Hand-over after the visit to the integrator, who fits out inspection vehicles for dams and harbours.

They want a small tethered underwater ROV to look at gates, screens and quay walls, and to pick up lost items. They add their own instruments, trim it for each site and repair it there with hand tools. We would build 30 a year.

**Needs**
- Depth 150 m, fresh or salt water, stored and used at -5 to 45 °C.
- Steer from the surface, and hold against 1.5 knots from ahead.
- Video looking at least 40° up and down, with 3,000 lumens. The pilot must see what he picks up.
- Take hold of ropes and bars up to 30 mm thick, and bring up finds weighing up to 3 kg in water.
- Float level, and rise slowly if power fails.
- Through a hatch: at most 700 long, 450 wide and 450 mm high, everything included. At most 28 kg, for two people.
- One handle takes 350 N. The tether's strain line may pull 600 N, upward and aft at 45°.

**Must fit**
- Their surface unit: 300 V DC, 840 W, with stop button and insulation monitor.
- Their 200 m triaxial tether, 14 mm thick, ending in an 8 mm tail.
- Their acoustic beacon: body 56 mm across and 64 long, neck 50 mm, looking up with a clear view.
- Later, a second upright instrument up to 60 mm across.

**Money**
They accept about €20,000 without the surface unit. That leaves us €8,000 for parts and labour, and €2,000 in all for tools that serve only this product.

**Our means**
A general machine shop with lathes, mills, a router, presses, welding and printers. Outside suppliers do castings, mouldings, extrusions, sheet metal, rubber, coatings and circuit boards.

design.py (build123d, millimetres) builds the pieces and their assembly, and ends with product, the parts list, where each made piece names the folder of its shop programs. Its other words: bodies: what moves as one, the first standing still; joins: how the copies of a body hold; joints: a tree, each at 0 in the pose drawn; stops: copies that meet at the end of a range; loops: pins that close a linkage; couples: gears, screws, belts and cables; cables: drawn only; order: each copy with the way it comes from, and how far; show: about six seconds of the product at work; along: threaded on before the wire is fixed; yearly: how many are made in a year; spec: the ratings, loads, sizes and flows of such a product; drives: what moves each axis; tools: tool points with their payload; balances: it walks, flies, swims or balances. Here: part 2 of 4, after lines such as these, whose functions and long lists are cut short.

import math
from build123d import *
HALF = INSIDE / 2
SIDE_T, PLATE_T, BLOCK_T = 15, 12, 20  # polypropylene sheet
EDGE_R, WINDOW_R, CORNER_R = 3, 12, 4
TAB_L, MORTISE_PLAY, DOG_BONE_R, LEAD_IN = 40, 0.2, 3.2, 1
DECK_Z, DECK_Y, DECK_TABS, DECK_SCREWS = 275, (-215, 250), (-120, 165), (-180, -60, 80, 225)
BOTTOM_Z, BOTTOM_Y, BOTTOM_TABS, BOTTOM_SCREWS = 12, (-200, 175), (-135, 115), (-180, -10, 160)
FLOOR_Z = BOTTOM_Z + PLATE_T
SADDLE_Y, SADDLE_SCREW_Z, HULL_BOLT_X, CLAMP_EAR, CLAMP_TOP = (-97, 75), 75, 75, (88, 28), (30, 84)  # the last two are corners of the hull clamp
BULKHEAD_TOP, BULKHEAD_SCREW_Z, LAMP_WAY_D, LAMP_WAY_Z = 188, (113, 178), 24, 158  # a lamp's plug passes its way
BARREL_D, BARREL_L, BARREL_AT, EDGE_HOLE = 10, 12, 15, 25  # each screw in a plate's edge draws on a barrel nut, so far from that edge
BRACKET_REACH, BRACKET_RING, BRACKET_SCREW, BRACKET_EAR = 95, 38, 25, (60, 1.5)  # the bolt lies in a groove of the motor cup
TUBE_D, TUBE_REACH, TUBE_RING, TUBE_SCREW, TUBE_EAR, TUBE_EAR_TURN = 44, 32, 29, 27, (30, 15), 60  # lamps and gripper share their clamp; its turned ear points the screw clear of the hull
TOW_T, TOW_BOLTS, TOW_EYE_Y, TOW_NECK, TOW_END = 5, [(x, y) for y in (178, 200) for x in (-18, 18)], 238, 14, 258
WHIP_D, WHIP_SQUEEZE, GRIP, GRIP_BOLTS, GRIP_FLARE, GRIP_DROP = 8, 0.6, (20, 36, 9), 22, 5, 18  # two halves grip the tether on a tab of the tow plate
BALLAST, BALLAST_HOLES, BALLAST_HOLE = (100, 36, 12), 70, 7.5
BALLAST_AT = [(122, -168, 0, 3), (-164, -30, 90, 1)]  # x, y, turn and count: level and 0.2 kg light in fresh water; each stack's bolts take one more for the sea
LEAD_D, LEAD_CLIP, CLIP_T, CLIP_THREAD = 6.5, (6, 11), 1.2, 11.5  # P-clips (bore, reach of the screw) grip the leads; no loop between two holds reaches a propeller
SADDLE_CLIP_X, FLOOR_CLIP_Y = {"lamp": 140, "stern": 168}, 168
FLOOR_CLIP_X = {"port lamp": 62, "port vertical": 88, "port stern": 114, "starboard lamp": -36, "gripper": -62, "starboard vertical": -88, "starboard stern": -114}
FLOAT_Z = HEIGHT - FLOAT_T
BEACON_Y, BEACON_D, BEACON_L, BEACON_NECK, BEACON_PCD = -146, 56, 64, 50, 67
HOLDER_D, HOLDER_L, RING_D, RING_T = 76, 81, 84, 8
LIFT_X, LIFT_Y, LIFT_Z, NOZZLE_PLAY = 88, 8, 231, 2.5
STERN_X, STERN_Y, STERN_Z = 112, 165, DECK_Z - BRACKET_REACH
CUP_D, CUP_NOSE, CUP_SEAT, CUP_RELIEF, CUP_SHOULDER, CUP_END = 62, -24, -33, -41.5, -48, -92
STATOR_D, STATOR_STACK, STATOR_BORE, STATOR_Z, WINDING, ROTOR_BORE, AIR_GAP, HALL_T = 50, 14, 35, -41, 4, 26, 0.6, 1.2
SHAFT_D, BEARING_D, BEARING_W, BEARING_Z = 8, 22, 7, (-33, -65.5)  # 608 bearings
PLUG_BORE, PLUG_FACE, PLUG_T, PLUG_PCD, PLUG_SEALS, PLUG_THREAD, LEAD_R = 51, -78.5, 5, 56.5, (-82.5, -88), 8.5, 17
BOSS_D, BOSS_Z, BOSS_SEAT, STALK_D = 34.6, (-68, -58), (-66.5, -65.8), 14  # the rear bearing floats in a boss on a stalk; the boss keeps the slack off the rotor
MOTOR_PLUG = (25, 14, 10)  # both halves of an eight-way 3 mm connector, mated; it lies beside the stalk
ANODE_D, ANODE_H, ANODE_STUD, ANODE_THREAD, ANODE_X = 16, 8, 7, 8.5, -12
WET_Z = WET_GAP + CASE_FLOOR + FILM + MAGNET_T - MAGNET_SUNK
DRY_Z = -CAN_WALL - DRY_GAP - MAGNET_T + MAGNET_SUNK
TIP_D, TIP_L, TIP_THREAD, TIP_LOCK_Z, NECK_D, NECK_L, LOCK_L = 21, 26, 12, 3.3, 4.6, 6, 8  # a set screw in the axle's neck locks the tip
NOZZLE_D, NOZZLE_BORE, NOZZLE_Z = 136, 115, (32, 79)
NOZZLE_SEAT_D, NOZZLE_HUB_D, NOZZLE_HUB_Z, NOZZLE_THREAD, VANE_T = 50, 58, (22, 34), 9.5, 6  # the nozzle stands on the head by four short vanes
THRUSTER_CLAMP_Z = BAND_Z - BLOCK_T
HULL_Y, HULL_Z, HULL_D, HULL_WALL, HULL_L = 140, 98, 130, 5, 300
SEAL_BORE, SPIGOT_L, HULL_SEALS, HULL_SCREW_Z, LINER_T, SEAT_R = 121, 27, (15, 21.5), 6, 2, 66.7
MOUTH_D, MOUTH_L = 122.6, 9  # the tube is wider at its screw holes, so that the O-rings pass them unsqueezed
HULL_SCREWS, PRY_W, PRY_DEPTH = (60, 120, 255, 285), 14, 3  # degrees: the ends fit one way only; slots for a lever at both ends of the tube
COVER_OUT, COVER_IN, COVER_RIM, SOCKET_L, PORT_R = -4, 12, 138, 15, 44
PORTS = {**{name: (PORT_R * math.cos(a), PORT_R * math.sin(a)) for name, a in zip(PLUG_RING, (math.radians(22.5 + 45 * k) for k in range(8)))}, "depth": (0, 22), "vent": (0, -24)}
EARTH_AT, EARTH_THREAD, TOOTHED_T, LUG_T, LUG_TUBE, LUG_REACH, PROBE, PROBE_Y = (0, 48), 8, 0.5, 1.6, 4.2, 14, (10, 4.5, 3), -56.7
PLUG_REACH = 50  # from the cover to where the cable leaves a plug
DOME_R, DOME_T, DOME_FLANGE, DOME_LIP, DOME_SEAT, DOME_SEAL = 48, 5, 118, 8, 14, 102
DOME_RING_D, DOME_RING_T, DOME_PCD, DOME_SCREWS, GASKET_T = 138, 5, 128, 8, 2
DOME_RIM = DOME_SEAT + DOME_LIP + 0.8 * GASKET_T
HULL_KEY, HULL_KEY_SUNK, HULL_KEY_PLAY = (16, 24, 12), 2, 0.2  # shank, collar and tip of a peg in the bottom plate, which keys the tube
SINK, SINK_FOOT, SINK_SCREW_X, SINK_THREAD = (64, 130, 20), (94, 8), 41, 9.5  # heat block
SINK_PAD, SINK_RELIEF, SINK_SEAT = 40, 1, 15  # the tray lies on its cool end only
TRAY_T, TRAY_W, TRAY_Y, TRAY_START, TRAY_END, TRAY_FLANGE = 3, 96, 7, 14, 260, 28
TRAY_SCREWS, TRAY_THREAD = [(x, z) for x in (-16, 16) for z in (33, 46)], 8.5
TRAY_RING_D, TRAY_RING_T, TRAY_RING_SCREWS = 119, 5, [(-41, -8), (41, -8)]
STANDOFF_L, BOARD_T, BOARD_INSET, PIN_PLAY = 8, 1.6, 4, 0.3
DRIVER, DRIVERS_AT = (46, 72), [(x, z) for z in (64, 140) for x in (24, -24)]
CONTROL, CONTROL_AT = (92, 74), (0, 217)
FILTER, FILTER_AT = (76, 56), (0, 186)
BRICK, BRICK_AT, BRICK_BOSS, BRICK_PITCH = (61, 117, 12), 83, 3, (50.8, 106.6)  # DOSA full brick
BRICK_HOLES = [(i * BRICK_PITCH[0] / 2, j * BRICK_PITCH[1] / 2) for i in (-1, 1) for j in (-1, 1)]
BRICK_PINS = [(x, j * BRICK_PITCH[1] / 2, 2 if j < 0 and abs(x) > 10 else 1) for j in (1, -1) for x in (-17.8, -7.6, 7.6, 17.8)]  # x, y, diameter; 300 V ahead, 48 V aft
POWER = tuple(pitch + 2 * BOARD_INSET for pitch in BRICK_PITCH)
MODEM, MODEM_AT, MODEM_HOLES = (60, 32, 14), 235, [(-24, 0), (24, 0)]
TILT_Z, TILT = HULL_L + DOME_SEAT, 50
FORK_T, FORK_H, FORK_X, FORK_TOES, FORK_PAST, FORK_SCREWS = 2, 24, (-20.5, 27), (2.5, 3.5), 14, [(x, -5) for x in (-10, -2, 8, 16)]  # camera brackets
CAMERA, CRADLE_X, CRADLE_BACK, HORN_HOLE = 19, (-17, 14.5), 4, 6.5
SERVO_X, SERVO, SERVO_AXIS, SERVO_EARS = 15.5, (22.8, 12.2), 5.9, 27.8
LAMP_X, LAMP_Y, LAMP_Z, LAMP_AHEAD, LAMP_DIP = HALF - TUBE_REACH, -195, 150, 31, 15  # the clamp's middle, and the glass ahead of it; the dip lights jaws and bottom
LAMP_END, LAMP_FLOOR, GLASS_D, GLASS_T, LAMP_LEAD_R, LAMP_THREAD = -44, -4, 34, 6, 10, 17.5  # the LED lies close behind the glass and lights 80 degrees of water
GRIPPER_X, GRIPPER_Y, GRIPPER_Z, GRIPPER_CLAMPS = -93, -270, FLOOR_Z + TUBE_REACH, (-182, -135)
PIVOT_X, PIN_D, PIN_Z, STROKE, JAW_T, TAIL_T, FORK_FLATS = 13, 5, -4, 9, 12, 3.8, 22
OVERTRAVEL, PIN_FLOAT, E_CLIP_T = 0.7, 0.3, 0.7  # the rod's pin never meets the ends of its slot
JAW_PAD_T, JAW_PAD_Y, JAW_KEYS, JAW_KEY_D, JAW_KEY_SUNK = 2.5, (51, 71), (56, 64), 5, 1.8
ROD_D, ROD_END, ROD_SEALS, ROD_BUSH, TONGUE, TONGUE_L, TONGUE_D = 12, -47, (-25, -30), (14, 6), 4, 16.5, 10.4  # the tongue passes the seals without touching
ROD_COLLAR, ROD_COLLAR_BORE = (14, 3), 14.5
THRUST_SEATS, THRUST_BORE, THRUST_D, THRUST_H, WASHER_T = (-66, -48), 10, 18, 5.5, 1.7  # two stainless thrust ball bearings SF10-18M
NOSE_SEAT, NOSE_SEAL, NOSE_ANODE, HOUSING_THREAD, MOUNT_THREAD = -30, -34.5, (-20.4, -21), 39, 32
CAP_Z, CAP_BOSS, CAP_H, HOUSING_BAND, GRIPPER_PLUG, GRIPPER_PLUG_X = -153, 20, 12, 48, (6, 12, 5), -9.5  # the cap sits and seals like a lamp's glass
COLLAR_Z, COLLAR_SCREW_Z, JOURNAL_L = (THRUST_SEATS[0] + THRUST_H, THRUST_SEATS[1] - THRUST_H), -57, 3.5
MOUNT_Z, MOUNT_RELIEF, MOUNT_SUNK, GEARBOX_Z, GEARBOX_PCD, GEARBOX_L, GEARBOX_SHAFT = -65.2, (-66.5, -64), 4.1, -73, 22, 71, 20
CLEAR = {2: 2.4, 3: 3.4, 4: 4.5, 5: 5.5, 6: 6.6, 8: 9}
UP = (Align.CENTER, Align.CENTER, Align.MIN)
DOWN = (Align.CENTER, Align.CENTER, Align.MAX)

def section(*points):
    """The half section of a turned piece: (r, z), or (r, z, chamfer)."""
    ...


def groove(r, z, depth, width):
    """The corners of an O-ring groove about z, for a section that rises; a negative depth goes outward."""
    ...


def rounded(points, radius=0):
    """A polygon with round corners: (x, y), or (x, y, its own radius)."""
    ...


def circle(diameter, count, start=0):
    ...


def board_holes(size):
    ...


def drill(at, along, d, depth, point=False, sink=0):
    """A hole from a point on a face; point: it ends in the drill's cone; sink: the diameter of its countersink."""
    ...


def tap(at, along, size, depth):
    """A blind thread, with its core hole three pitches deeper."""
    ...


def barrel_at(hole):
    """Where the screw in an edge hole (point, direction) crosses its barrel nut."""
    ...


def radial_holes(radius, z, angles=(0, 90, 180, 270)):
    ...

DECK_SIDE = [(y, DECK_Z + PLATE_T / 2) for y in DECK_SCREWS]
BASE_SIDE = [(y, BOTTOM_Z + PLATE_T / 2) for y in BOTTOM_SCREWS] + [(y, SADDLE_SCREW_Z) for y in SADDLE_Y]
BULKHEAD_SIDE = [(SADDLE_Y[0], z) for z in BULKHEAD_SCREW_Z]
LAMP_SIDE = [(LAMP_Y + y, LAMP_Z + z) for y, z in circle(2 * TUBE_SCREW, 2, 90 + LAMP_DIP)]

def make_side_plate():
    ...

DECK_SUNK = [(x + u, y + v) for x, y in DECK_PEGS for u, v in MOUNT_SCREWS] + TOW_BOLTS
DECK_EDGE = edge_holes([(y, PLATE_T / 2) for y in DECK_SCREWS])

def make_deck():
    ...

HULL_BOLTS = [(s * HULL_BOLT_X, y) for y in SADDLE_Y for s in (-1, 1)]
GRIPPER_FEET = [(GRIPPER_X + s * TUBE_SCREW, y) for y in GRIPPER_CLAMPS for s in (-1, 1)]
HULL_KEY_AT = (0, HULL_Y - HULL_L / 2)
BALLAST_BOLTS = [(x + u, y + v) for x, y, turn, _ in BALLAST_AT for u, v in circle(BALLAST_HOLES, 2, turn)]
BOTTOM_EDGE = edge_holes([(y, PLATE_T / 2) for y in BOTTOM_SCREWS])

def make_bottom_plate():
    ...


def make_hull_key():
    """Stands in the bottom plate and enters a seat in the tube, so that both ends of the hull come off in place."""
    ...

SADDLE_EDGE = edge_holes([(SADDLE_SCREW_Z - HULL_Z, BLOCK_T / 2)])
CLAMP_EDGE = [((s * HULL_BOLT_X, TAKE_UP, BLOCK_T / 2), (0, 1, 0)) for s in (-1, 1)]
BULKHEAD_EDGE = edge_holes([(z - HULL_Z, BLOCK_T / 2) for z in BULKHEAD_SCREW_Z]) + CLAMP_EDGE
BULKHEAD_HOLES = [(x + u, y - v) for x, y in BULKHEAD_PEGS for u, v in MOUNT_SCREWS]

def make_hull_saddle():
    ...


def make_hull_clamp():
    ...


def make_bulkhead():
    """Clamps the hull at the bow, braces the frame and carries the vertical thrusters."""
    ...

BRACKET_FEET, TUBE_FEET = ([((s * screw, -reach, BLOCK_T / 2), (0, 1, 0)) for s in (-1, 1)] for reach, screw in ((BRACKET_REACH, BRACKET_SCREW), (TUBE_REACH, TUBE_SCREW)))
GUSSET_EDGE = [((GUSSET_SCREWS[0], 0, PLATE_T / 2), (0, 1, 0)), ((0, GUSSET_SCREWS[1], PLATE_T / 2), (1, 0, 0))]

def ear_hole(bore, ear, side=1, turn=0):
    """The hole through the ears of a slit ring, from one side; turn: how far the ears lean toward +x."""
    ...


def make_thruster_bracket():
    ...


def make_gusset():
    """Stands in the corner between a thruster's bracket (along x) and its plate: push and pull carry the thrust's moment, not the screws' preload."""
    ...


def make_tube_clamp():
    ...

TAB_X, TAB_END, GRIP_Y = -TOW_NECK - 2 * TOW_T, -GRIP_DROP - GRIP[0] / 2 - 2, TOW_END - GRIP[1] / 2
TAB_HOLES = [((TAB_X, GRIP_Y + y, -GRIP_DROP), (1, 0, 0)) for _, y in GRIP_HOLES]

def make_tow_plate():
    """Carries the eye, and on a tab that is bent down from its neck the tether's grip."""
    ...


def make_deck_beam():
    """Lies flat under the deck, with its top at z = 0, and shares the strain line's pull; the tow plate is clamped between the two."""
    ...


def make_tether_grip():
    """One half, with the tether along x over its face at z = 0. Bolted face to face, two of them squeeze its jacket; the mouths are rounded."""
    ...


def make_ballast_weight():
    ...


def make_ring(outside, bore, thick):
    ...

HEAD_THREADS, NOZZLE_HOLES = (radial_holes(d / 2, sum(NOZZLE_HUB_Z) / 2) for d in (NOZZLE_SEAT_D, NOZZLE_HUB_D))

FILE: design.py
TIP_TAPPED, TIP_LOCK = NECK_L + TIP_THREAD + 1, ((TIP_D / 2, 0, TIP_LOCK_Z), (-1, 0, 0))


def make_propeller_tip():
    with BuildPart() as tip:
        revolve(section((0, 0), (TIP_D / 2, 0), (TIP_D / 2, 9), (4.5, TIP_L, 1), (0, TIP_L)), Axis.Z)
        tap((0, 0, 0), (0, 0, 1), 6, TIP_TAPPED)
        drill(*TIP_LOCK, 3, TIP_D / 2)
    return tip.part


def make_nozzle():
    (low, high), (foot, top), outside, hub = NOZZLE_Z, NOZZLE_HUB_Z, NOZZLE_D / 2, NOZZLE_HUB_D / 2
    with BuildPart() as nozzle:
        with BuildSketch(Plane.XZ) as wall:
            with BuildLine():
                Polyline((outside - 5, low), (outside, low), (outside, high), (outside - 5, high))
                ThreePointArc((outside - 5, high), (NOZZLE_BORE / 2, (low + high) / 2), (outside - 5, low))
            make_face()
            chamfer(wall.vertices(), 1)
        revolve(axis=Axis.Z)
        revolve(section((NOZZLE_SEAT_D / 2 + 0.15, foot, 0.5), (hub, foot), (hub, top), (NOZZLE_SEAT_D / 2 + 0.15, top)), Axis.Z)
        vane = section((hub - 1, foot), (42, foot), (outside - 1, low - 4), (outside - 1, low + 6), (outside - 6, low + 6), (outside - 12, top), (hub - 1, top))
        for angle in range(45, 360, 90):
            extrude(Rot(0, 0, angle) * vane, VANE_T / 2, both=True)
        for hole in NOZZLE_HOLES:
            drill(*hole, CLEAR[4], 5, sink=9)
    return nozzle.part


def make_stator_stack():
    with BuildPart() as stack:
        revolve(section((STATOR_BORE / 2, -STATOR_STACK), (STATOR_D / 2, -STATOR_STACK), (STATOR_D / 2, 0), (STATOR_BORE / 2, 0)), Axis.Z)
        with PolarLocations(STATOR_BORE / 2, 18):
            Box(2.4, 1.2, STATOR_STACK, align=DOWN, mode=Mode.SUBTRACT)  # slot mouths
    return stack.part


def make_stator_windings():
    with BuildPart() as windings:
        for z in (0, -STATOR_STACK - WINDING):
            revolve(section((18.8, z, 1), (23.4, z, 1), (23.4, z + WINDING, 1), (18.8, z + WINDING, 1)), Axis.Z)
    return windings.part


def make_hall_board():
    with BuildPart() as board:
        with BuildSketch(Plane.XY.offset(-STATOR_STACK - WINDING)):
            Circle(23)
            Circle(18, mode=Mode.SUBTRACT)
            Rectangle(STATOR_D, STATOR_D, align=(Align.MAX, Align.CENTER), mode=Mode.SUBTRACT)
        extrude(amount=-HALL_T)
    return board.part


def make_motor_rotor():
    outside = STATOR_BORE / 2 - AIR_GAP
    with BuildPart() as rotor:
        revolve(section((ROTOR_BORE / 2, -STATOR_STACK - 2), (outside, -STATOR_STACK - 2), (outside, 2), (ROTOR_BORE / 2, 2)), Axis.Z)
        with PolarLocations(outside, 20):
            Box(4, 0.5, 60, mode=Mode.SUBTRACT)  # between the magnets
    return rotor.part


# ================================================================ hull
SPIGOT_R, STEP_R, RIM_THREAD = SEAL_BORE / 2 - 0.05, MOUTH_D / 2 - 0.15, 7.5
TUBE_HOLES = [hole for z in (HULL_SCREW_Z, HULL_L - HULL_SCREW_Z) for hole in radial_holes(HULL_D / 2, z, HULL_SCREWS)]  # their bare countersinks bond the tube to its ends
COVER_THREADS, FLANGE_THREADS = (radial_holes(STEP_R, z, HULL_SCREWS) for z in (HULL_SCREW_Z, -HULL_SCREW_Z))
SINK_SCREWS = [(s * SINK_SCREW_X, TRAY_Y - SINK[2] / 2) for s in (-1, 1)]


def make_hull_tube():
    end = [(HULL_D / 2 - HULL_WALL, SPIGOT_L + 4), (SEAL_BORE / 2, SPIGOT_L + 2), (SEAL_BORE / 2, MOUTH_L + 3), (MOUTH_D / 2, MOUTH_L + 0.5), (MOUTH_D / 2, 0, 0.5), (HULL_D / 2, 0, 0.5)]
    with BuildPart() as tube:
        revolve(section(*end, *((r, HULL_L - z, *edge) for r, z, *edge in reversed(end))), Axis.Z)
        for hole in TUBE_HOLES:
            drill(*hole, CLEAR[4], HULL_WALL + 1, sink=9)
        with Locations((0, 0, 0), (0, 0, HULL_L)):
            Box(2 * HULL_D, PRY_W, 2 * PRY_DEPTH, mode=Mode.SUBTRACT)
        drill((0, -HULL_D / 2, HULL_L / 2), (0, 1, 0), HULL_KEY[2] + HULL_KEY_PLAY, HULL_KEY_SUNK + HULL_KEY_PLAY)
    return tube.part


def make_rear_cover():
    with BuildPart() as cover:
        revolve(section((0, COVER_OUT), (COVER_RIM / 2, COVER_OUT, 1), (COVER_RIM / 2, 0), (STEP_R, 0), (STEP_R, MOUTH_L - 0.5), (SPIGOT_R, MOUTH_L), *groove(SPIGOT_R, HULL_SEALS[0], 2.35, 4),
                        *groove(SPIGOT_R, HULL_SEALS[1], 2.35, 4), (SPIGOT_R, SPIGOT_L, 1), (54, SPIGOT_L, 0.5), (54, COVER_IN), (0, COVER_IN)), Axis.Z)
        with Locations([(x, y, COVER_IN) for x, y in PORTS.values()]):
            Cylinder(6, COVER_IN - COVER_OUT, align=DOWN, mode=Mode.SUBTRACT)  # M12 x 1.5
        for x, y in SINK_SCREWS:
            tap((x, y, COVER_IN), (0, 0, -1), 5, SINK_THREAD)
        tap((*EARTH_AT, COVER_IN), (0, 0, -1), 4, EARTH_THREAD)
        tap((0, 0, COVER_OUT), (0, 0, 1), 4, ANODE_THREAD)
        for hole in COVER_THREADS:
            tap(*hole, 4, RIM_THREAD)
    return cover.part


def make_dome_flange():
    with BuildPart() as flange:
        revolve(section((DOME_R, -SPIGOT_L, 1), (SPIGOT_R, -SPIGOT_L, 1), *groove(SPIGOT_R, -HULL_SEALS[1], 2.35, 4), *groove(SPIGOT_R, -HULL_SEALS[0], 2.35, 4), (SPIGOT_R, -MOUTH_L),
                        (STEP_R, 0.5 - MOUTH_L), (STEP_R, 0), (DOME_RING_D / 2, 0, 3), (DOME_RING_D / 2, DOME_RIM, 0.5), (DOME_FLANGE / 2 + 0.5, DOME_RIM, 0.5), (DOME_FLANGE / 2 + 0.5, DOME_SEAT), (DOME_R, DOME_SEAT, 0.5)), Axis.Z)
        with BuildSketch(Plane.XY.offset(DOME_SEAT)):
            Circle(DOME_SEAL / 2 + 4)
            Circle(DOME_SEAL / 2, mode=Mode.SUBTRACT)
        extrude(amount=-2.3, mode=Mode.SUBTRACT)
        for x, y in circle(DOME_PCD, DOME_SCREWS, 22.5):
            tap((x, y, DOME_RIM), (0, 0, -1), 4, 8.5)
        for hole in FLANGE_THREADS:
            tap(*hole, 4, RIM_THREAD)
    return flange.part


def make_dome():
    with BuildPart() as dome:
        Sphere(DOME_R + DOME_T, arc_size1=0, align=UP)
        Cylinder(DOME_FLANGE / 2, DOME_LIP, align=UP)
        Sphere(DOME_R, mode=Mode.SUBTRACT)
    return dome.part


def make_dome_gasket():
    return make_ring(DOME_FLANGE, 2 * (DOME_R + DOME_T) + 1, GASKET_T)


def make_dome_ring():
    with BuildPart() as ring:
        with BuildSketch():
            Circle(DOME_RING_D / 2)
            Circle(DOME_R + DOME_T + 0.5, mode=Mode.SUBTRACT)
            with Locations(circle(DOME_PCD, DOME_SCREWS, 22.5)):
                Circle(CLEAR[4] / 2, mode=Mode.SUBTRACT)
        extrude(amount=DOME_RING_T)
    return ring.part


def channel(left, right, thick, height, plane):
    """The section of a bent U that opens upward; its inside radius is one thickness."""
    with BuildSketch(plane) as sketch:
        add(rounded([(left, 0, 2 * thick), (right, 0, 2 * thick), (right, height), (right - thick, height), (right - thick, thick, thick), (left + thick, thick, thick), (left + thick, height), (left, height)]))
    return sketch.sketch


STANDOFFS_UP = ([(x + u, z + v) for x, z in DRIVERS_AT for u, v in board_holes(DRIVER)] + [(CONTROL_AT[0] + u, CONTROL_AT[1] + v) for u, v in board_holes(CONTROL)])
STANDOFFS_DOWN = [(FILTER_AT[0] + u, FILTER_AT[1] + v) for u, v in board_holes(FILTER)]
MODEM_SCREWS = [(x, MODEM_AT + z) for x, z in MODEM_HOLES]
BRICK_SCREWS = [(x, BRICK_AT + z) for x, z in BRICK_HOLES]
SINK_HOLES = [((s * SINK_SCREW_X, COVER_IN, SINK[2] / 2), (0, 1, 0)) for s in (-1, 1)]


def make_heat_block():
    """Lies flat like the tray. It leads the converter's 65 W into the rear cover: both faces have thermal paste, and the base plate stays 30 K over the water."""
    wide, end, foot = SINK[0] / 2, COVER_IN + SINK[1], COVER_IN + SINK_FOOT[1]
    half = [(SINK_FOOT[0] / 2, COVER_IN), (SINK_FOOT[0] / 2, foot), (wide, foot, CORNER_R), (wide, end)]
    with BuildPart() as block:
        extrude(rounded(half + [(-x, *rest) for x, *rest in reversed(half)]), SINK[2])
        with Locations((0, COVER_IN + SINK_PAD, SINK[2])):
            Box(SINK_FOOT[0], SINK[1], SINK_RELIEF, align=(Align.CENTER, Align.MIN, Align.MAX), mode=Mode.SUBTRACT)
        with Locations([(x, y, SINK[2]) for x, y in BRICK_SCREWS]):
            CounterBoreHole(CLEAR[3] / 2, 3, SINK[2] - SINK_SEAT)
        for x, y in TRAY_SCREWS:
            tap((x, y, SINK[2]), (0, 0, -1), 4, TRAY_THREAD)
        for hole in SINK_HOLES:
            drill(*hole, CLEAR[5], SINK_FOOT[1])
    return block.part


def make_tray():
    """Lies flat: x across, y along the hull, z up."""
    inner, low = TRAY_END - TRAY_T, TRAY_T - TRAY_FLANGE
    with BuildPart() as tray:
        with BuildSketch(Plane.YZ):
            add(rounded([(TRAY_START, 0), (inner, 0, TRAY_T), (inner, low), (TRAY_END, low), (TRAY_END, TRAY_T, 2 * TRAY_T), (TRAY_START, TRAY_T)]))
        extrude(amount=TRAY_W / 2, both=True)
        with BuildSketch():
            with Locations(STANDOFFS_UP + STANDOFFS_DOWN):
                Circle(2.1)
            with Locations(MODEM_SCREWS):
                Circle(CLEAR[3] / 2)
        extrude(amount=TRAY_T, mode=Mode.SUBTRACT)
        for x, y in TRAY_SCREWS:
            drill((x, y, TRAY_T), (0, 0, -1), CLEAR[4], TRAY_T, sink=9)
        for x, y in FORK_SCREWS + TRAY_RING_SCREWS:
            drill((-x, TRAY_END, y - TRAY_Y), (0, -1, 0), 3, TRAY_T)
    return tray.part


def make_tray_ring():
    """Carries the tray's front end in the tube."""
    with BuildPart() as ring:
        with BuildSketch():
            Circle(TRAY_RING_D / 2)
            Circle(TRAY_RING_D / 2 - 9, mode=Mode.SUBTRACT)
            with Locations([(x + math.copysign(5, x), y) for x, y in TRAY_RING_SCREWS]):
                RectangleRounded(22, 12, 4)
            with Locations(TRAY_RING_SCREWS):
                Circle(CLEAR[3] / 2, mode=Mode.SUBTRACT)
        extrude(amount=TRAY_RING_T)
    return ring.part


FORK_AXIS = TILT_Z - TRAY_END
SERVO_MIDDLE = SERVO[0] / 2 - SERVO_AXIS
SERVO_HOLES = [SERVO_MIDDLE - SERVO_EARS / 2, SERVO_MIDDLE + SERVO_EARS / 2]  # behind the tilt axis


def cheek(side):
    """One bent half of the camera's fork; side is 0 for the pivot's and 1 for the servo's."""
    with BuildPart() as bracket:
        extrude(channel(*FORK_X, FORK_T, FORK_AXIS + FORK_PAST, Plane.XZ), FORK_H / 2, both=True)
        with Locations(FORK_SCREWS):
            Cylinder(CLEAR[3] / 2, FORK_T, align=UP, mode=Mode.SUBTRACT)
        split(bisect_by=Plane.YZ.offset(FORK_TOES[side]), keep=Keep.TOP if side else Keep.BOTTOM)
    return bracket.part


def make_pivot_bracket():
    with BuildPart() as bracket:
        add(cheek(0))
        drill((FORK_X[0], 0, FORK_AXIS), (1, 0, 0), 5.5, FORK_T)
    return bracket.part


def make_servo_bracket():
    with BuildPart() as bracket:
        add(cheek(1))
        with Locations((FORK_X[1], 0, FORK_AXIS - SERVO_MIDDLE)):
            Box(4 * FORK_T, SERVO[1] + 0.5, SERVO[0] + 0.5, mode=Mode.SUBTRACT)
        for back in SERVO_HOLES:
            drill((FORK_X[1], 0, FORK_AXIS - back), (-1, 0, 0), 2, FORK_T)
    return bracket.part


CAMERA_SCREWS = [(-4.5, -5.5), (4.5, 5.5)]


def make_camera_cradle():
    """x is the tilt axis; the camera looks along -y."""
    back, gap = CAMERA / 2, CAMERA / 2 + 0.5
    with BuildPart() as cradle:
        with BuildSketch(Plane.XY.offset(-gap)):
            add(rounded([(CRADLE_X[0], -12), (-gap, -12), (-gap, back, 0), (gap, back, 0), (gap, -12), (CRADLE_X[1], -12), (CRADLE_X[1], back + CRADLE_BACK), (CRADLE_X[0], back + CRADLE_BACK)], 1))
            with Locations((-gap + 1.7, back - 1.7), (gap - 1.7, back - 1.7)):
                Circle(2.6, mode=Mode.SUBTRACT)  # reliefs for the camera's corners
        extrude(amount=2 * gap)
        drill((0, back + CRADLE_BACK, 0), (0, -1, 0), 5, CRADLE_BACK)  # way of the camera's lead
        for x, z in CAMERA_SCREWS:
            drill((x, back + CRADLE_BACK, z), (0, -1, 0), CLEAR[2], CRADLE_BACK)
        drill((CRADLE_X[0], 0, 0), (1, 0, 0), 3, -CRADLE_X[0] - gap)
        for y in (-HORN_HOLE, HORN_HOLE):
            drill((CRADLE_X[1], y, 0), (-1, 0, 0), 2, CRADLE_X[1] - gap)
    return cradle.part


def make_camera():
    with BuildPart() as camera:
        Box(CAMERA, CAMERA, CAMERA)
        with Locations(Plane.XZ.offset(CAMERA / 2)):
            Cylinder(7, 13, align=UP)
        with Locations(Plane.XZ.offset(CAMERA / 2 + 13)):
            Cone(3, 5.5, 1.5, align=DOWN, mode=Mode.SUBTRACT)
        for x, z in CAMERA_SCREWS:
            drill((x, CAMERA / 2, z), (0, -1, 0), 2, 5)
    return camera.part


def make_servo_case():
    """z is the output's axis, with the spline's end at 0; the case reaches toward +x."""
    with BuildPart() as case:
        with Locations((SERVO_MIDDLE, 0, -7.2)):
            Box(*SERVO, 22.7, align=DOWN)
        with BuildSketch(Plane.XY.offset(SERVO_X - FORK_X[1])):
            with Locations((SERVO_MIDDLE, 0)):
                RectangleRounded(SERVO_EARS + 4.5, SERVO[1], 1)
            with Locations([(x, 0) for x in SERVO_HOLES]):
                Circle(1.1, mode=Mode.SUBTRACT)
        extrude(amount=-2.5)
        with Locations((0, 0, -3.2)):
            Cylinder(SERVO_AXIS - 0.1, 4, align=DOWN)
            Cylinder(2.45, 4, align=DOWN, mode=Mode.SUBTRACT)
    return case.part


def make_servo_output():
    with BuildPart() as output:
        Cylinder(2.4, 7.2, align=DOWN)
    return output.part


def make_servo_horn():
    with BuildPart() as horn:
        with BuildSketch(Plane.XY.offset(SERVO_X - CRADLE_X[1])):
            SlotOverall(2 * HORN_HOLE + 5, 6)
            with GridLocations(2 * HORN_HOLE, 0, 2, 1):
                Circle(1.15, mode=Mode.SUBTRACT)
        extrude(amount=-1.5)
        Cylinder(3.5, 2.9, align=DOWN)
        Cylinder(2.4, 2.9, align=DOWN, mode=Mode.SUBTRACT)
    return horn.part


def make_board(size):
    with BuildPart() as board:
        with BuildSketch():
            Rectangle(*size)
            with Locations(board_holes(size)):
                Circle(1.6, mode=Mode.SUBTRACT)
        extrude(amount=BOARD_T)
    return board.part


def make_driver_board():
    return make_board(DRIVER)


def make_control_board():
    return make_board(CONTROL)


def make_filter_board():
    return make_board(FILTER)


def make_power_board():
    with BuildPart() as board:
        add(make_board(POWER))
        for x, y, d in BRICK_PINS:
            drill((x, y, 0), (0, 0, 1), d + PIN_PLAY, BOARD_T)
    return board.part


def make_converter():
    """Hangs by its base plate; the threads go through, and take the power board's screws from below."""
    with BuildPart() as brick:
        Box(*BRICK, align=DOWN)
        fillet(brick.edges().filter_by(Axis.Z), 2)
        with Locations(BRICK_HOLES):
            Cylinder(3, BRICK[2] + BRICK_BOSS, align=DOWN)
            Cylinder(1.5, BRICK[2] + BRICK_BOSS, align=DOWN, mode=Mode.SUBTRACT)
        for x, y, d in BRICK_PINS:
            with Locations((x, y, -BRICK[2])):
                Cylinder(d / 2, BRICK_BOSS + 2 * BOARD_T, align=DOWN)
    return brick.part


def make_modem():
    """Hangs under the tray by M3 threads in its base plate."""
    with BuildPart() as modem:
        Box(*MODEM, align=DOWN)
        fillet(modem.edges().filter_by(Axis.Z), 2)
        with Locations(MODEM_HOLES):
            Cylinder(1.5, 7, align=DOWN, mode=Mode.SUBTRACT)
    return modem.part


def make_housing(size):
    """A connector's mated halves, or a probe."""
    with BuildPart() as housing:
        Box(*size, align=UP)
        chamfer(housing.edges().group_by(Axis.Z)[-1], 0.5)
    return housing.part


def make_earth_lug():
    with BuildPart() as lug:
        with BuildSketch():
            Circle(4)
            Rectangle(LUG_REACH - 6, LUG_TUBE, align=(Align.MIN, Align.CENTER))
            Circle(2.15, mode=Mode.SUBTRACT)
        extrude(amount=LUG_T)
        with BuildSketch(Plane.YZ.offset(LUG_REACH)):
            with Locations((0, LUG_TUBE / 2)):
                Circle(LUG_TUBE / 2 - 0.05)
        extrude(amount=-7)
    return lug.part


def make_fitting(thread, length, flats, body, height):
    """A potted fitting with its own face seal under a hexagon; the thread points to -z."""
    with BuildPart() as fitting:
        revolve(section((0, -length), (thread / 2, -length, 0.7), (thread / 2, 0), (body / 2, 0), (body / 2, height, 0.8), (0, height)), Axis.Z)
        with BuildSketch():
            RegularPolygon(flats / 2, 6, major_radius=False)
        extrude(amount=7)
    return fitting.part


def make_cable_plug(tail=10):
    with BuildPart() as plug:
        revolve(section((7, 8), (9.5, 8, 0.5), (9.5, 26, 1), (7.5, 26), (7.5, 40), (tail / 2, PLUG_REACH), (0, PLUG_REACH), (0, 18), (7, 18)), Axis.Z)
    return plug.part


# ================================================================ lamp
def make_lamp_body():
    r, bore = TUBE_D / 2, GLASS_D / 2 + 0.05
    with BuildPart() as body:
        revolve(section((0, LAMP_END), (r, LAMP_END, 1), *groove(r, -5.5, 1, 3), (r, GLASS_T, 0.7), (bore, GLASS_T, 0.4), *reversed(groove(bore, GLASS_T / 2, -1.45, 2.8)),
                        (bore, 0), (14, 0), (14, LAMP_FLOOR), (0, LAMP_FLOOR)), Axis.Z)
        drill((LAMP_LEAD_R, 0, LAMP_END), (0, 0, 1), 12, LAMP_THREAD)  # M12 x 1.5 for the lamp's own socket
        drill((LAMP_LEAD_R, 0, LAMP_END), (0, 0, 1), 10.5, LAMP_THREAD + 3, point=True)
        drill((LAMP_LEAD_R, 0, LAMP_END), (0, 0, 1), 5, LAMP_FLOOR - LAMP_END)
    return body.part


def make_lamp_bezel():
    r = TUBE_D / 2
    with BuildPart() as bezel:
        revolve(section((r, -4), (r + 3, -4, 0.5), (r + 3, GLASS_T + 3, 1.5), (14.5, GLASS_T + 3, 1), (14.5, GLASS_T), (r + 0.2, GLASS_T), (r + 0.2, GLASS_T - 2.5), (r, GLASS_T - 2.5)), Axis.Z)
    return bezel.part


def make_disc(diameter, thick, edge=0.3):
    with BuildPart() as disc:
        revolve(section((0, 0), (diameter / 2, 0, edge), (diameter / 2, thick, edge), (0, thick)), Axis.Z)
    return disc.part


def make_led():
    with BuildPart() as led:
        Box(13.5, 13.5, 1, align=UP)
        Cylinder(4.5, 1.6, align=UP)
    return led.part


# ================================================================ gripper; z = 0 at the jaws' pivots
FORK_FLOOR, FORK_END = -16, 12
HOUSING_END = CAP_Z - GLASS_T
PIN_SLOT = (PIN_Z - OVERTRAVEL, PIN_Z + STROKE + OVERTRAVEL)
ROD_STOP = ROD_END + ROD_COLLAR[1] + STROKE


def make_gripper_nose():
    land, thread, bore, mount, bush = 19.95, HOUSING_THREAD / 2, ROD_D / 2 + 0.05, MOUNT_THREAD / 2, FORK_FLOOR - ROD_BUSH[1]
    seat, pocket = THRUST_SEATS[1], THRUST_D / 2 + 0.05
    with BuildPart() as nose:
        revolve(section((mount, GEARBOX_Z), (18.25, GEARBOX_Z, 0.5), (18.25, -52), (thread, -52, 0.7), (thread, -42), (thread - 0.9, -42), (thread - 0.9, -39.5), (land, -39.5, 0.5),
                        *groove(land, NOSE_SEAL, 1.45, 2.8), (land, NOSE_SEAT), (TUBE_D / 2, NOSE_SEAT), (TUBE_D / 2, FORK_END, 3),
                        (ROD_BUSH[0] / 2 + 0.3, FORK_END), (ROD_BUSH[0] / 2 + 0.3, FORK_FLOOR), (ROD_BUSH[0] / 2, FORK_FLOOR - 0.5), (ROD_BUSH[0] / 2, bush), (bore, bush),
                        *reversed(groove(bore, ROD_SEALS[0], -1.6, 2.8)), *reversed(groove(bore, ROD_SEALS[1], -1.6, 2.8)), (bore, ROD_STOP, 0.3),
                        (ROD_COLLAR_BORE / 2, ROD_STOP), (ROD_COLLAR_BORE / 2, seat), (pocket, seat), (pocket, seat - 1.5, 0.3),
                        (11, seat - 1.5), (11, MOUNT_RELIEF[1]), (mount + 0.2, MOUNT_RELIEF[1]), (mount + 0.2, MOUNT_RELIEF[0]), (mount, MOUNT_RELIEF[0])), Axis.Z)
        drill((0, *NOSE_ANODE), (0, -1, 0), ANODE_D + 0.5, 3)
        tap((0, *NOSE_ANODE), (0, 1, 0), 4, ANODE_THREAD)
        with Locations((0, 0, FORK_FLOOR)):
            Box(2 * TUBE_D, JAW_T + 0.4, TUBE_D, align=UP, mode=Mode.SUBTRACT)
        with Locations([(0, s * (FORK_FLATS / 2 + 10), FORK_FLOOR + 6) for s in (-1, 1)]):
            Box(2 * TUBE_D, 20, TUBE_D, align=UP, mode=Mode.SUBTRACT)  # flats for the pins and a spanner
        for x in (-PIVOT_X, PIVOT_X):
            drill((x, FORK_FLATS / 2, 0), (0, -1, 0), PIN_D, FORK_FLATS)
        with BuildSketch(Plane.XZ):
            with Locations((0, sum(PIN_SLOT) / 2)):
                SlotCenterToCenter(PIN_SLOT[1] - PIN_SLOT[0], PIN_D + 0.1, rotation=90)
        extrude(amount=FORK_FLATS / 2, both=True, mode=Mode.SUBTRACT)
    return nose.part


def make_gripper_housing():
    """A tube with a band between its two clamps; the cap goes in last and does not turn, so the motor's leads are never twisted."""
    r, thread, bore = TUBE_D / 2, HOUSING_THREAD / 2, GLASS_D / 2 + 0.05
    front, rear = (GRIPPER_Y - y - s * (BLOCK_T / 2 + MORTISE_PLAY) for y, s in zip(GRIPPER_CLAMPS, (1, -1)))
    with BuildPart() as housing:
        revolve(section((15, CAP_Z), (bore, CAP_Z), *reversed(groove(bore, CAP_Z - GLASS_T / 2, -1.45, 2.8)), (bore, HOUSING_END, 0.4), (r, HOUSING_END, 0.7), *groove(r, CAP_Z + 5.5, 1, 3),
                        (r, rear), (HOUSING_BAND / 2, rear), (HOUSING_BAND / 2, front), (r, front), (r, NOSE_SEAT, 0.5), (20, NOSE_SEAT, 0.6), (20, -40.5), (thread, -40.5), (thread, -53),
                        (thread + 0.2, -53), (thread + 0.2, -56), (18.5, -56), (18.5, CAP_Z + 4), (15, CAP_Z + 4)), Axis.Z)
    return housing.part


def make_gripper_cap():
    with BuildPart() as cap:
        revolve(section((5, 0), (GLASS_D / 2, 0, 0.8), (GLASS_D / 2, GLASS_T - 0.1), (CAP_BOSS / 2, GLASS_T - 0.1), (CAP_BOSS / 2, CAP_H, 0.3), (5, CAP_H)), Axis.Z)  # M10 x 1 for the penetrator
    return cap.part


def make_motor_mount():
    """Screwed in until both thrust bearings run without play, so that no axial load reaches the gearbox."""
    pocket = THRUST_D / 2 + 0.05
    with BuildPart() as mount:
        revolve(section((8.05, GEARBOX_Z), (MOUNT_THREAD / 2, GEARBOX_Z, 0.7), (MOUNT_THREAD / 2, MOUNT_Z, 0.7), (pocket, MOUNT_Z), (pocket, THRUST_SEATS[0]), (5.5, THRUST_SEATS[0]),
                        (5.5, GEARBOX_Z + 2.2), (8.05, GEARBOX_Z + 2.2)), Axis.Z)
        with Locations([(x, y, MOUNT_Z) for x, y in circle(GEARBOX_PCD, 4, 45)]):
            CounterBoreHole(CLEAR[3] / 2, 3, MOUNT_SUNK)
    return mount.part


SCREW_THREAD = (ROD_END - 0.5, ROD_END + 19)
SCREW_BORE = (COLLAR_Z[0] - JOURNAL_L, GEARBOX_Z + GEARBOX_SHAFT + 1)


def make_lead_screw():
    (rear, front), (end, floor), seat = COLLAR_Z, SCREW_BORE, THRUST_BORE / 2 - 0.01
    with BuildPart() as screw:
        revolve(section((0, end), (seat, end, 0.3), (seat, rear), (9.5, rear, 0.3), (9.5, front, 0.3), (seat, front), (seat, front + JOURNAL_L, 0.3),
                        (3.15, front + JOURNAL_L), (3.15, SCREW_THREAD[0]), (4, SCREW_THREAD[0]), (4, SCREW_THREAD[1], 0.8), (0, SCREW_THREAD[1])), Axis.Z)
        drill((0, 0, end), (0, 0, 1), 6.02, floor - end, point=True)
        drill((9.5, 0, COLLAR_SCREW_Z), (-1, 0, 0), 4, 9.5)
    return screw.part

def make_push_rod():
    """Goes into the nose from behind; a cone leads it into the seals."""
    collar, shoulder, tip = ROD_COLLAR[0] / 2, ROD_END + ROD_COLLAR[1], PIN_Z + 5
    with BuildPart() as rod:
        revolve(section((0, ROD_END), (collar, ROD_END, 0.5), (collar, shoulder), (ROD_D / 2, shoulder), (ROD_D / 2, tip - TONGUE_L - 2), (TONGUE_D / 2, tip - TONGUE_L),
                        (TONGUE_D / 2, tip, 1), (0, tip)), Axis.Z)
        tap((0, 0, ROD_END), (0, 0, 1), 8, 21)
        with Locations([(0, s * (TONGUE / 2 + 5), tip - TONGUE_L) for s in (-1, 1)]):
            Box(2 * ROD_D, 10, 20, align=UP, mode=Mode.SUBTRACT)
        drill((0, TONGUE / 2, PIN_Z), (0, -1, 0), PIN_D, TONGUE)
    return rod.part


TAIL_ANGLE = math.degrees(math.atan2(PIN_Z, -PIVOT_X))
OPENING = math.degrees(math.atan(-PIN_Z / PIVOT_X) + math.atan((PIN_Z + STROKE) / PIVOT_X))


JAW_FACE = 0.1 - PIVOT_X + JAW_PAD_T
JAW_KEYS_AT = [(JAW_FACE + JAW_KEY_SUNK, y) for y in JAW_KEYS]


def make_jaw():
    """About its pivot, shut: x outward, y forward."""
    with BuildPart() as jaw:
        with BuildSketch():
            add(rounded([(6, -6, 5.5), (12, 30, 30), (5, 54, 30), (JAW_FACE + 6, 72, 2), (JAW_FACE, 72, 1), (JAW_FACE, 49, 1), (0, 34, 12), (-6, 12, 12), (-6, -6, 5.5)]))
            with Locations(JAW_KEYS_AT):
                Circle(JAW_KEY_D / 2, mode=Mode.SUBTRACT)
        extrude(amount=JAW_T)
        with BuildSketch():
            with Locations(Rot(0, 0, TAIL_ANGLE)):
                Polygon((0, -5), (8, -7), (17, -7), (17, 7), (8, 7), (0, 5), align=None)
                with Locations((16, 0)):
                    SlotOverall(12, PIN_D + 0.1, mode=Mode.SUBTRACT)
        extrude(amount=TAIL_T)
        Cylinder(PIN_D / 2 + 0.05, JAW_T, align=UP, mode=Mode.SUBTRACT)
    return jaw.part


def make_jaw_pad():
    """Grips wet and slimy work; two round keys hold it in the jaw, where it is bonded."""
    with BuildPart() as pad:
        with BuildSketch():
            with Locations((JAW_FACE, sum(JAW_PAD_Y) / 2)):
                Rectangle(JAW_PAD_T, JAW_PAD_Y[1] - JAW_PAD_Y[0], align=(Align.MAX, Align.CENTER))
            with Locations(JAW_KEYS_AT):
                Circle(JAW_KEY_D / 2)
        extrude(amount=JAW_T)
    return pad.part


def make_jaw_pin():
    """Headed, with the groove of a DIN 6799 4 clip."""
    r, far = PIN_D / 2 - 0.02, -FORK_FLATS - PIN_FLOAT
    with BuildPart() as pin:
        revolve(section((0, far - 2.5), (r, far - 2.5, 0.4), *groove(r, far - (E_CLIP_T + 0.05) / 2, r - 2, E_CLIP_T + 0.05), (r, 0), (4, 0), (4, 2, 0.5), (0, 2)), Axis.Z)
    return pin.part


def make_gear_motor():
    with BuildPart() as motor:
        revolve(section((0, -GEARBOX_L), (13.85, -GEARBOX_L, 1), (13.85, -33), (14, -33), (14, 0), (8, 0), (8, 2), (3.05, 2), (3.05, -6), (0, -6)), Axis.Z)
        with Locations(circle(GEARBOX_PCD, 4, 45)):
            Cylinder(1.5, 5, align=DOWN, mode=Mode.SUBTRACT)
    return motor.part


def make_gear_motor_shaft():
    with BuildPart() as shaft:
        revolve(section((0, -6), (3, -6), (3, GEARBOX_SHAFT, 0.3), (0, GEARBOX_SHAFT)), Axis.Z)
        with Locations((2.5, 0, 4)):
            Box(2, 6, GEARBOX_SHAFT, align=(Align.MIN, Align.CENTER, Align.MIN), mode=Mode.SUBTRACT)
    return shaft.part


# ================================================================ standard parts
def make_screw(kind, d, length):
    """kind: "cap", "button", "flanged", "sunk" or "set"; the shank points to -z."""
    r, tip = d / 2, min(0.12 * d, 0.6)
    wide, high = {"cap": ({2: 3.8, 3: 5.5, 4: 7, 5: 8.5, 6: 10}.get(d), d), "button": ({3: 5.7, 4: 7.6, 6: 10.5}.get(d), 0.55 * d), "flanged": (13.6, 0.55 * d),
                  "sunk": (2.24 * d, 0), "set": (d, 0)}[kind]
    if kind == "sunk":
        head = [(r, -0.62 * d), (wide / 2, 0)]
    elif kind == "set":
        head = [(r, 0)]
    elif kind == "flanged":
        head = [(r, 0), (wide / 2, 0), (wide / 2, 1.2), (5, 1.2), (3.9, 0.8 * high), (2.6, high)]
    elif kind == "cap":
        head = [(r, 0), (wide / 2, 0), (wide / 2, high, 0.1 * d)]
    else:
        head = [(r, 0), (wide / 2, 0), (wide / 2, 0.15 * high), (0.45 * wide, 0.45 * high), (0.36 * wide, 0.78 * high), (0.24 * wide, high)]
    with BuildPart() as screw:
        revolve(section((0, -length), (r, -length, tip), *head, (0, high)), Axis.Z)
        with BuildSketch(Plane.XY.offset(high)):
            RegularPolygon({"cap": 0.8, "set": 0.5}.get(kind, 0.64) * r, 6, major_radius=False)
        extrude(amount=-0.45 * d, mode=Mode.SUBTRACT)
    return screw.part


def make_earth_screw():
    """Its toothed washer is captive; the teeth are left out"""
    with BuildPart() as screw:
        with Locations((0, 0, TOOTHED_T)):
            add(make_screw("button", 4, 8))
        Cylinder(4, TOOTHED_T, align=UP)
    return screw.part


def make_nut(d, flats, high):
    with BuildPart() as nut:
        with BuildSketch():
            RegularPolygon(flats / 2, 6, major_radius=False)
            Circle(d / 2, mode=Mode.SUBTRACT)
        extrude(amount=high)
    return nut.part


LOCK_NUT_H = 8


def make_lock_nut():
    with BuildPart() as nut:
        add(make_nut(6, 10, 5.7))
        revolve(section((3, 0), (7.1, 0), (7.1, 1.1), (4.7, 2.2), (4.7, LOCK_NUT_H, 0.7), (3, LOCK_NUT_H)), Axis.Z)
    return nut.part


def make_barrel_nut():
    """The slotted end lies on z = 0, and the thread runs along x."""
    with BuildPart() as nut:
        revolve(section((0, -BARREL_L), (BARREL_D / 2, -BARREL_L, 0.5), (BARREL_D / 2, 0, 0.5), (0, 0)), Axis.Z)
        drill((BARREL_D / 2, 0, -BARREL_L / 2), (-1, 0, 0), 6, BARREL_D)
        Box(BARREL_D, 1.5, 1.5, align=DOWN, mode=Mode.SUBTRACT)
    return nut.part


def make_flange_bolt(length):
    with BuildPart() as bolt:
        revolve(section((0, -length), (3, -length, 0.6), (3, 0), (7.1, 0), (7.1, 1.1), (4.7, 2.2), (0, 2.2)), Axis.Z)
        with BuildSketch():
            RegularPolygon(5, 6, major_radius=False)
        extrude(amount=6.6)
    return bolt.part


def make_anode():
    with BuildPart() as anode:
        revolve(section((0, -ANODE_STUD), (2, -ANODE_STUD, 0.4), (2, 0), (ANODE_D / 2, 0), (ANODE_D / 2, ANODE_H, 2), (0, ANODE_H)), Axis.Z)
        with BuildSketch(Plane.XY.offset(ANODE_H)):
            RegularPolygon(2, 6, major_radius=False)
        extrude(amount=-3, mode=Mode.SUBTRACT)
    return anode.part


def make_race(outside, bore):
    with BuildPart() as race:
        revolve(section(*((d / 2, z, 0.3) for d, z in ((bore, 0), (outside, 0), (outside, BEARING_W), (bore, BEARING_W)))), Axis.Z)
    return race.part


def make_o_ring(bore, cord):
    with BuildPart() as ring:
        Torus((bore + cord) / 2, cord / 2)
    return ring.part


def make_flanged_bush(bore, outside, length, flange):
    with BuildPart() as bush:
        revolve(section((bore / 2 + 0.02, 1 - length), (outside / 2, 1 - length, 0.3), (outside / 2, 0), (flange / 2, 0), (flange / 2, 1), (bore / 2 + 0.02, 1)), Axis.Z)
    return bush.part


def make_shoulder_screw():
    with BuildPart() as screw:
        revolve(section((0, -7), (1.5, -7, 0.3), (1.5, 0), (1.99, 0), (1.99, 6), (3.5, 6), (3.5, 9, 0.3), (0, 9)), Axis.Z)
        with BuildSketch(Plane.XY.offset(9)):
            RegularPolygon(1, 6, major_radius=False)
        extrude(amount=-2, mode=Mode.SUBTRACT)
    return screw.part


def make_e_clip():
    with BuildPart() as clip:
        with BuildSketch():
            Circle(4.5)
            Circle(2, mode=Mode.SUBTRACT)
            Rectangle(5, 3.34, align=(Align.MIN, Align.CENTER), mode=Mode.SUBTRACT)
        extrude(amount=E_CLIP_T)
    return clip.part


def make_cable_clip(bore, reach):
    """Stands on z = 0, shut; the lead runs along y, and the screw is at +x."""
    with BuildPart() as clip:
        with BuildSketch(Plane.XZ):
            Rectangle(reach + 5, 2 * CLIP_T, align=(Align.MIN, Align.MIN))
            with Locations((0, bore / 2 + CLIP_T)):
                Circle(bore / 2 + CLIP_T)
                Circle(bore / 2, mode=Mode.SUBTRACT)
        extrude(amount=5, both=True)
        drill((reach, 0, 0), (0, 0, 1), 4.4, 2 * CLIP_T)
    return clip.part


def make_eye_bolt():
    with BuildPart() as bolt:
        revolve(section((0, -13), (4, -13, 0.75), (4, 0), (10, 0), (10, 2.7), (2.5, 6), (0, 6)), Axis.Z)
        with Locations(Location((0, 0, 18), (90, 0, 0))):
            Torus(14, 4)
    return bolt.part


# ================================================================ places
def on(origin, z, x=None):
    return Plane(origin, x_dir=x, z_dir=z).location


def into(hole, out=0):
    """The place of a screw in a hole (point, direction), its head so far outside the mouth."""
    return on(Vector(hole[0]) - Vector(hole[1]) * out, -Vector(hole[1]))


def spot(place, x=0, y=0, z=0):
    return [round(v, 3) for v in (place * Pos(x, y, z)).position]


def way(place, x=0, y=0, z=1):
    return [round(b - a, 3) for a, b in zip((place * Pos()).position, (place * Pos(x, y, z)).position)]


FLIP, ACROSS = Rot(180, 0, 0), Rot(0, 90, 0)  # a screw that points up; one that points to -x
SIDES, FORWARD, AFT, X, Z = (1, -1), (0, -1, 0), (0, 1, 0), (1, 0, 0), (0, 0, 1)
THRUSTER_NAMES = ["port vertical", "starboard vertical", "port stern", "starboard stern"]
THRUSTERS = [on((s * LIFT_X, LIFT_Y, LIFT_Z), Z, AFT) for s in SIDES] + [on((s * STERN_X, STERN_Y, STERN_Z), AFT, (s, 0, 0)) for s in SIDES]
BRACKETS = ([Pos(s * LIFT_X, LIFT_Y, LIFT_Z + THRUSTER_CLAMP_Z) for s in SIDES] + [on((s * STERN_X, STERN_Y + THRUSTER_CLAMP_Z, STERN_Z), AFT, X) for s in SIDES])
GUSSETS = ([bracket * on((PLATE_T / 2, -BRACKET_REACH, 0), (-1, 0, 0), AFT) for bracket in BRACKETS[:2]]
           + [bracket * on((-PLATE_T / 2, -BRACKET_REACH, BLOCK_T), X, AFT) for bracket in BRACKETS[2:]])  # under the vertical brackets, abaft the stern ones
DISCS = [t * Pos(0, 0, DRY_Z) for t in THRUSTERS] + [t * Pos(0, 0, WET_Z) * FLIP for t in THRUSTERS]
STATORS = [t * Pos(0, 0, STATOR_Z) for t in THRUSTERS]
MOTOR_PLUGS = [t * Pos(0, STALK_D / 2 + 0.3 + MOTOR_PLUG[1] / 2, PLUG_FACE) for t in THRUSTERS]
HULL = on((0, HULL_Y, HULL_Z), FORWARD, X)
TRAY = Pos(0, HULL_Y, HULL_Z + TRAY_Y) * Rot(0, 0, 180)
PORT = {name: HULL * Pos(x, y, COVER_OUT) * FLIP for name, (x, y) in PORTS.items()}
SINK_PLACE = TRAY * Pos(0, 0, -SINK[2])
CONVERTER = SINK_PLACE * Pos(0, BRICK_AT)
POWER_PLACE = CONVERTER * Pos(0, 0, -BRICK[2] - BRICK_BOSS) * Rot(0, 180, 0)
EARTH = HULL * Pos(*EARTH_AT, COVER_IN) * Rot(0, 0, -90)
PROBE_PLACE = HULL * Pos(0, PROBE_Y, SPIGOT_L)
DRIVERS = [TRAY * Pos(x, y, STANDOFF_L) for x, y in DRIVERS_AT]
CONTROLLER = TRAY * Pos(*CONTROL_AT, STANDOFF_L)
FILTER_PLACE = TRAY * Pos(*FILTER_AT, TRAY_T - STANDOFF_L) * Rot(0, 180, 0)
TILT_AXIS = Pos(0, HULL_Y - TILT_Z, HULL_Z)
SERVO_PLACE = TILT_AXIS * on((SERVO_X, 0, 0), (-1, 0, 0), AFT)
SADDLES = [on((0, y + BLOCK_T / 2, HULL_Z), FORWARD, X) for y in SADDLE_Y]
LAMP_SEATS = [Pos(s * LAMP_X, LAMP_Y, LAMP_Z) * Rot(LAMP_DIP, 0, 0) for s in SIDES]
LAMPS = [seat * on((0, -LAMP_AHEAD, 0), FORWARD, (0, 0, -1)) for seat in LAMP_SEATS]
LAMP_PORTS = [lamp * Pos(LAMP_LEAD_R, 0, LAMP_END) * FLIP for lamp in LAMPS]
GRIPPER = on((GRIPPER_X, GRIPPER_Y, GRIPPER_Z), FORWARD, X)
CAP = GRIPPER * Pos(0, 0, CAP_Z) * FLIP
THRUST_BEARINGS = [GRIPPER * Pos(0, 0, THRUST_SEATS[0]), GRIPPER * Pos(0, 0, THRUST_SEATS[1]) * FLIP]
JAWS = [GRIPPER * Rot(0, 0, turn) * on((PIVOT_X, JAW_T / 2, 0), (0, -1, 0), X) for turn in (0, 180)]
JAW_PINS = [GRIPPER * Pos(x, FORK_FLATS / 2, z) * Rot(-90, 0, 0) for x, z in ((PIVOT_X, 0), (-PIVOT_X, 0), (0, PIN_Z))]  # the third is the rod's
CLIPS = {**{f"{name} floor": on((x, FLOOR_CLIP_Y, FLOOR_Z), Z, (-x, 0, 0)) for name, x in FLOOR_CLIP_X.items()},
         **{f"{side} {name} saddle": on((s * x, SADDLE_Y[1], HULL_Z), Z, (-s, 0, 0)) for s, side in zip(SIDES, ("port", "starboard")) for name, x in SADDLE_CLIP_X.items()},
         "beacon bulkhead": Pos(0, SADDLE_Y[0], BULKHEAD_TOP), "beacon clamp": Pos(0, SADDLE_Y[1], HULL_Z + CLAMP_TOP[1])}
TOW = Pos(0, 0, DECK_Z - TOW_T)
GRIPS = [TOW * on((TAB_X - GRIP[2], GRIP_Y, -GRIP_DROP), (-s, 0, 0), Z) for s in SIDES]
GRIP_HEADS = [TOW * into(hole, 2 * GRIP[2]) for hole in TAB_HOLES]
TUBE_CLAMPS = ([seat * on((0, -s * BLOCK_T / 2, 0), (0, s, 0), (0, 0, -1)) for seat, s in zip(LAMP_SEATS, SIDES)]
               + [on((GRIPPER_X, y - BLOCK_T / 2, GRIPPER_Z), AFT, (-1, 0, 0)) for y in GRIPPER_CLAMPS])  # the lamps' ears lean down, the gripper's outboard
BRACKET_EARS = [bracket * into(ear_hole(CUP_D, BRACKET_EAR, s)) for bracket, s in zip(BRACKETS, 2 * SIDES)]
TUBE_EARS = [clamp * into(ear_hole(TUBE_D, TUBE_EAR, -1, TUBE_EAR_TURN)) for clamp in TUBE_CLAMPS]
SIDE_SCREWS = DECK_SIDE + BASE_SIDE + BULKHEAD_SIDE + LAMP_SIDE
BULKHEAD_SEATS = [SADDLES[0] * Pos(x, y, BLOCK_T) for x, y in BULKHEAD_HOLES]
BARRELS = {f"{name}-{k}": [place * on(barrel_at(hole) + (0, 0, BARREL_L / 2), Z, hole[1]) for hole in holes] for name, places, holes in (
    ("Bottom plate", [Pos(0, 0, BOTTOM_Z)], BOTTOM_EDGE), ("Deck", [Pos(0, 0, DECK_Z)], DECK_EDGE), ("Hull saddle", SADDLES, SADDLE_EDGE), ("Bulkhead", SADDLES[:1], BULKHEAD_EDGE),
    ("Hull clamp", SADDLES[1:], CLAMP_EDGE), ("Thruster bracket", BRACKETS, BRACKET_FEET), ("Gusset", GUSSETS, GUSSET_EDGE), ("Tube clamp", TUBE_CLAMPS, TUBE_FEET)) for k, place in enumerate(places, 1)}
WEIGHTS = [Pos(x, y, FLOOR_Z + k * BALLAST[2]) * Rot(0, 0, turn) for x, y, turn, count in BALLAST_AT for k in range(count)]
BALLAST_SEATS = [Pos(x + u, y + v, FLOOR_Z + count * BALLAST[2]) for x, y, turn, count in BALLAST_AT for u, v in circle(BALLAST_HOLES, 2, turn)]
LOCK_SEATS = ([ear * Pos(0, 0, -wide) * FLIP for ears, (wide, _) in ((BRACKET_EARS, BRACKET_EAR), (TUBE_EARS, TUBE_EAR)) for ear in ears]
              + [Pos(x, y, DECK_Z - BLOCK_T) * FLIP for x, y in TOW_BOLTS] + BALLAST_SEATS + [TOW * into(hole, -TOW_T) * FLIP for hole in TAB_HOLES])
BEACON = Pos(0, BEACON_Y, FLOAT_Z + HOLDER_L)
PENETRATORS = [t * Pos(LEAD_R, 0, CUP_END - PLUG_T) * FLIP for t in THRUSTERS] + [CAP * Pos(0, 0, CAP_H)]
ANODES = [t * Pos(ANODE_X, 0, CUP_END - PLUG_T) * FLIP for t in THRUSTERS] + [HULL * Pos(0, 0, COVER_OUT) * FLIP, GRIPPER * on((0, *NOSE_ANODE), (0, -1, 0))]
PENETRATOR_H, PENETRATOR_THREAD = 22, 9
JACKET = PENETRATOR_THREAD + 3  # a lead's jacket stands out of the potting, so that no core lies on metal

if __name__ == "__main__":
    def copies(piece, places):
        return [place * piece for place in places]

    def each(places, z):
        return [place * Pos(0, 0, z) for place in places]

    bearings = [t * Pos(0, 0, z) for t in THRUSTERS for z in BEARING_Z]
    frame_screws = [on((s * (HALF + SIDE_T), y, z), (s, 0, 0)) for s in SIDES for y, z in SIDE_SCREWS] + [Pos(x, y, BOTTOM_Z) * FLIP for x, y in GRIPPER_FEET]
    board_screws = ([TRAY * Pos(x, y, STANDOFF_L + BOARD_T) for x, y in STANDOFFS_UP] + [FILTER_PLACE * Pos(x, y, BOARD_T) for x, y in board_holes(FILTER)]
                    + [HULL * Pos(x, y, TRAY_END + FORK_T) for x, y in FORK_SCREWS] + [POWER_PLACE * Pos(x, y, BOARD_T) for x, y in BRICK_HOLES])
    socket, cable_plug = make_fitting(12, SOCKET_L, 17, 14, 18), make_cable_plug()
    assembly = Compound(children=[
        *copies(make_bottom_plate(), [Pos(0, 0, BOTTOM_Z)]),  # Bottom plate
        *copies(make_side_plate(), [on((x, 0, 0), X, AFT) for x in (HALF, -HALF - SIDE_T)]),  # Side plate
        Pos(0, 0, DECK_Z) * make_deck(),  # Deck-1
        *copies(make_hull_saddle(), SADDLES),  # Hull saddle
        SADDLES[0] * make_bulkhead(),  # Bulkhead-1
        SADDLES[1] * make_hull_clamp(),  # Hull clamp-1
        *copies(make_ring(HULL_D + 2 * LINER_T, HULL_D, BLOCK_T), SADDLES),  # Saddle liner
        *copies(make_thruster_bracket(), BRACKETS),  # Thruster bracket
        *copies(make_gusset(), GUSSETS),  # Gusset
        *copies(make_tube_clamp(), TUBE_CLAMPS),  # Tube clamp
        Pos(*HULL_KEY_AT, FLOOR_Z) * make_hull_key(),  # Hull key-1
        *copies(make_barrel_nut(), [place for places in BARRELS.values() for place in places]),  # Barrel nut
        *copies(make_screw("flanged", 6, 35), frame_screws),  # Frame screw
        *copies(make_flange_bolt(110), [Pos(x, y, BOTTOM_Z) * FLIP for x, y in HULL_BOLTS]),  # Hull bolt
        *copies(make_screw("flanged", 6, 40), [gusset * into(GUSSET_EDGE[0], BLOCK_T) for gusset in GUSSETS]),  # Gusset screw
        *copies(make_screw("flanged", 6, 70), BRACKET_EARS),  # Bracket bolt
        *copies(make_screw("flanged", 6, 40), TUBE_EARS),  # Ring screw
        *copies(make_screw("flanged", 6, 40), BULKHEAD_SEATS),  # Bulkhead screw
        *copies(make_screw("sunk", 6, 35), [Pos(x, y, FLOAT_Z) for x, y in DECK_SUNK[:-len(TOW_BOLTS)]]),  # Deck screw
        *copies(make_screw("sunk", 6, 45), [Pos(x, y, FLOAT_Z) for x, y in TOW_BOLTS]),  # Tow screw
        *copies(make_lock_nut(), LOCK_SEATS),  # Lock nut
        TOW * make_tow_plate(),  # Tow plate-1
        Pos(0, 0, DECK_Z) * make_deck_beam(),  # Deck beam-1
        *copies(make_tether_grip(), GRIPS),  # Tether grip
        *copies(make_screw("flanged", 6, 35), GRIP_HEADS),  # Grip bolt
        Pos(0, TOW_EYE_Y, DECK_Z) * Rot(0, 0, 90) * make_eye_bolt(),  # Eye bolt-1
        Pos(0, TOW_EYE_Y, DECK_Z - TOW_T) * FLIP * make_nut(8, 13, 6.8),  # Eye nut-1
        *copies(make_ballast_weight(), WEIGHTS),  # Ballast weight
        *copies(make_screw("flanged", 6, 70), [Pos(x, y, BOTTOM_Z) * FLIP for x, y in BALLAST_BOLTS[:2]]),  # Bow ballast bolt
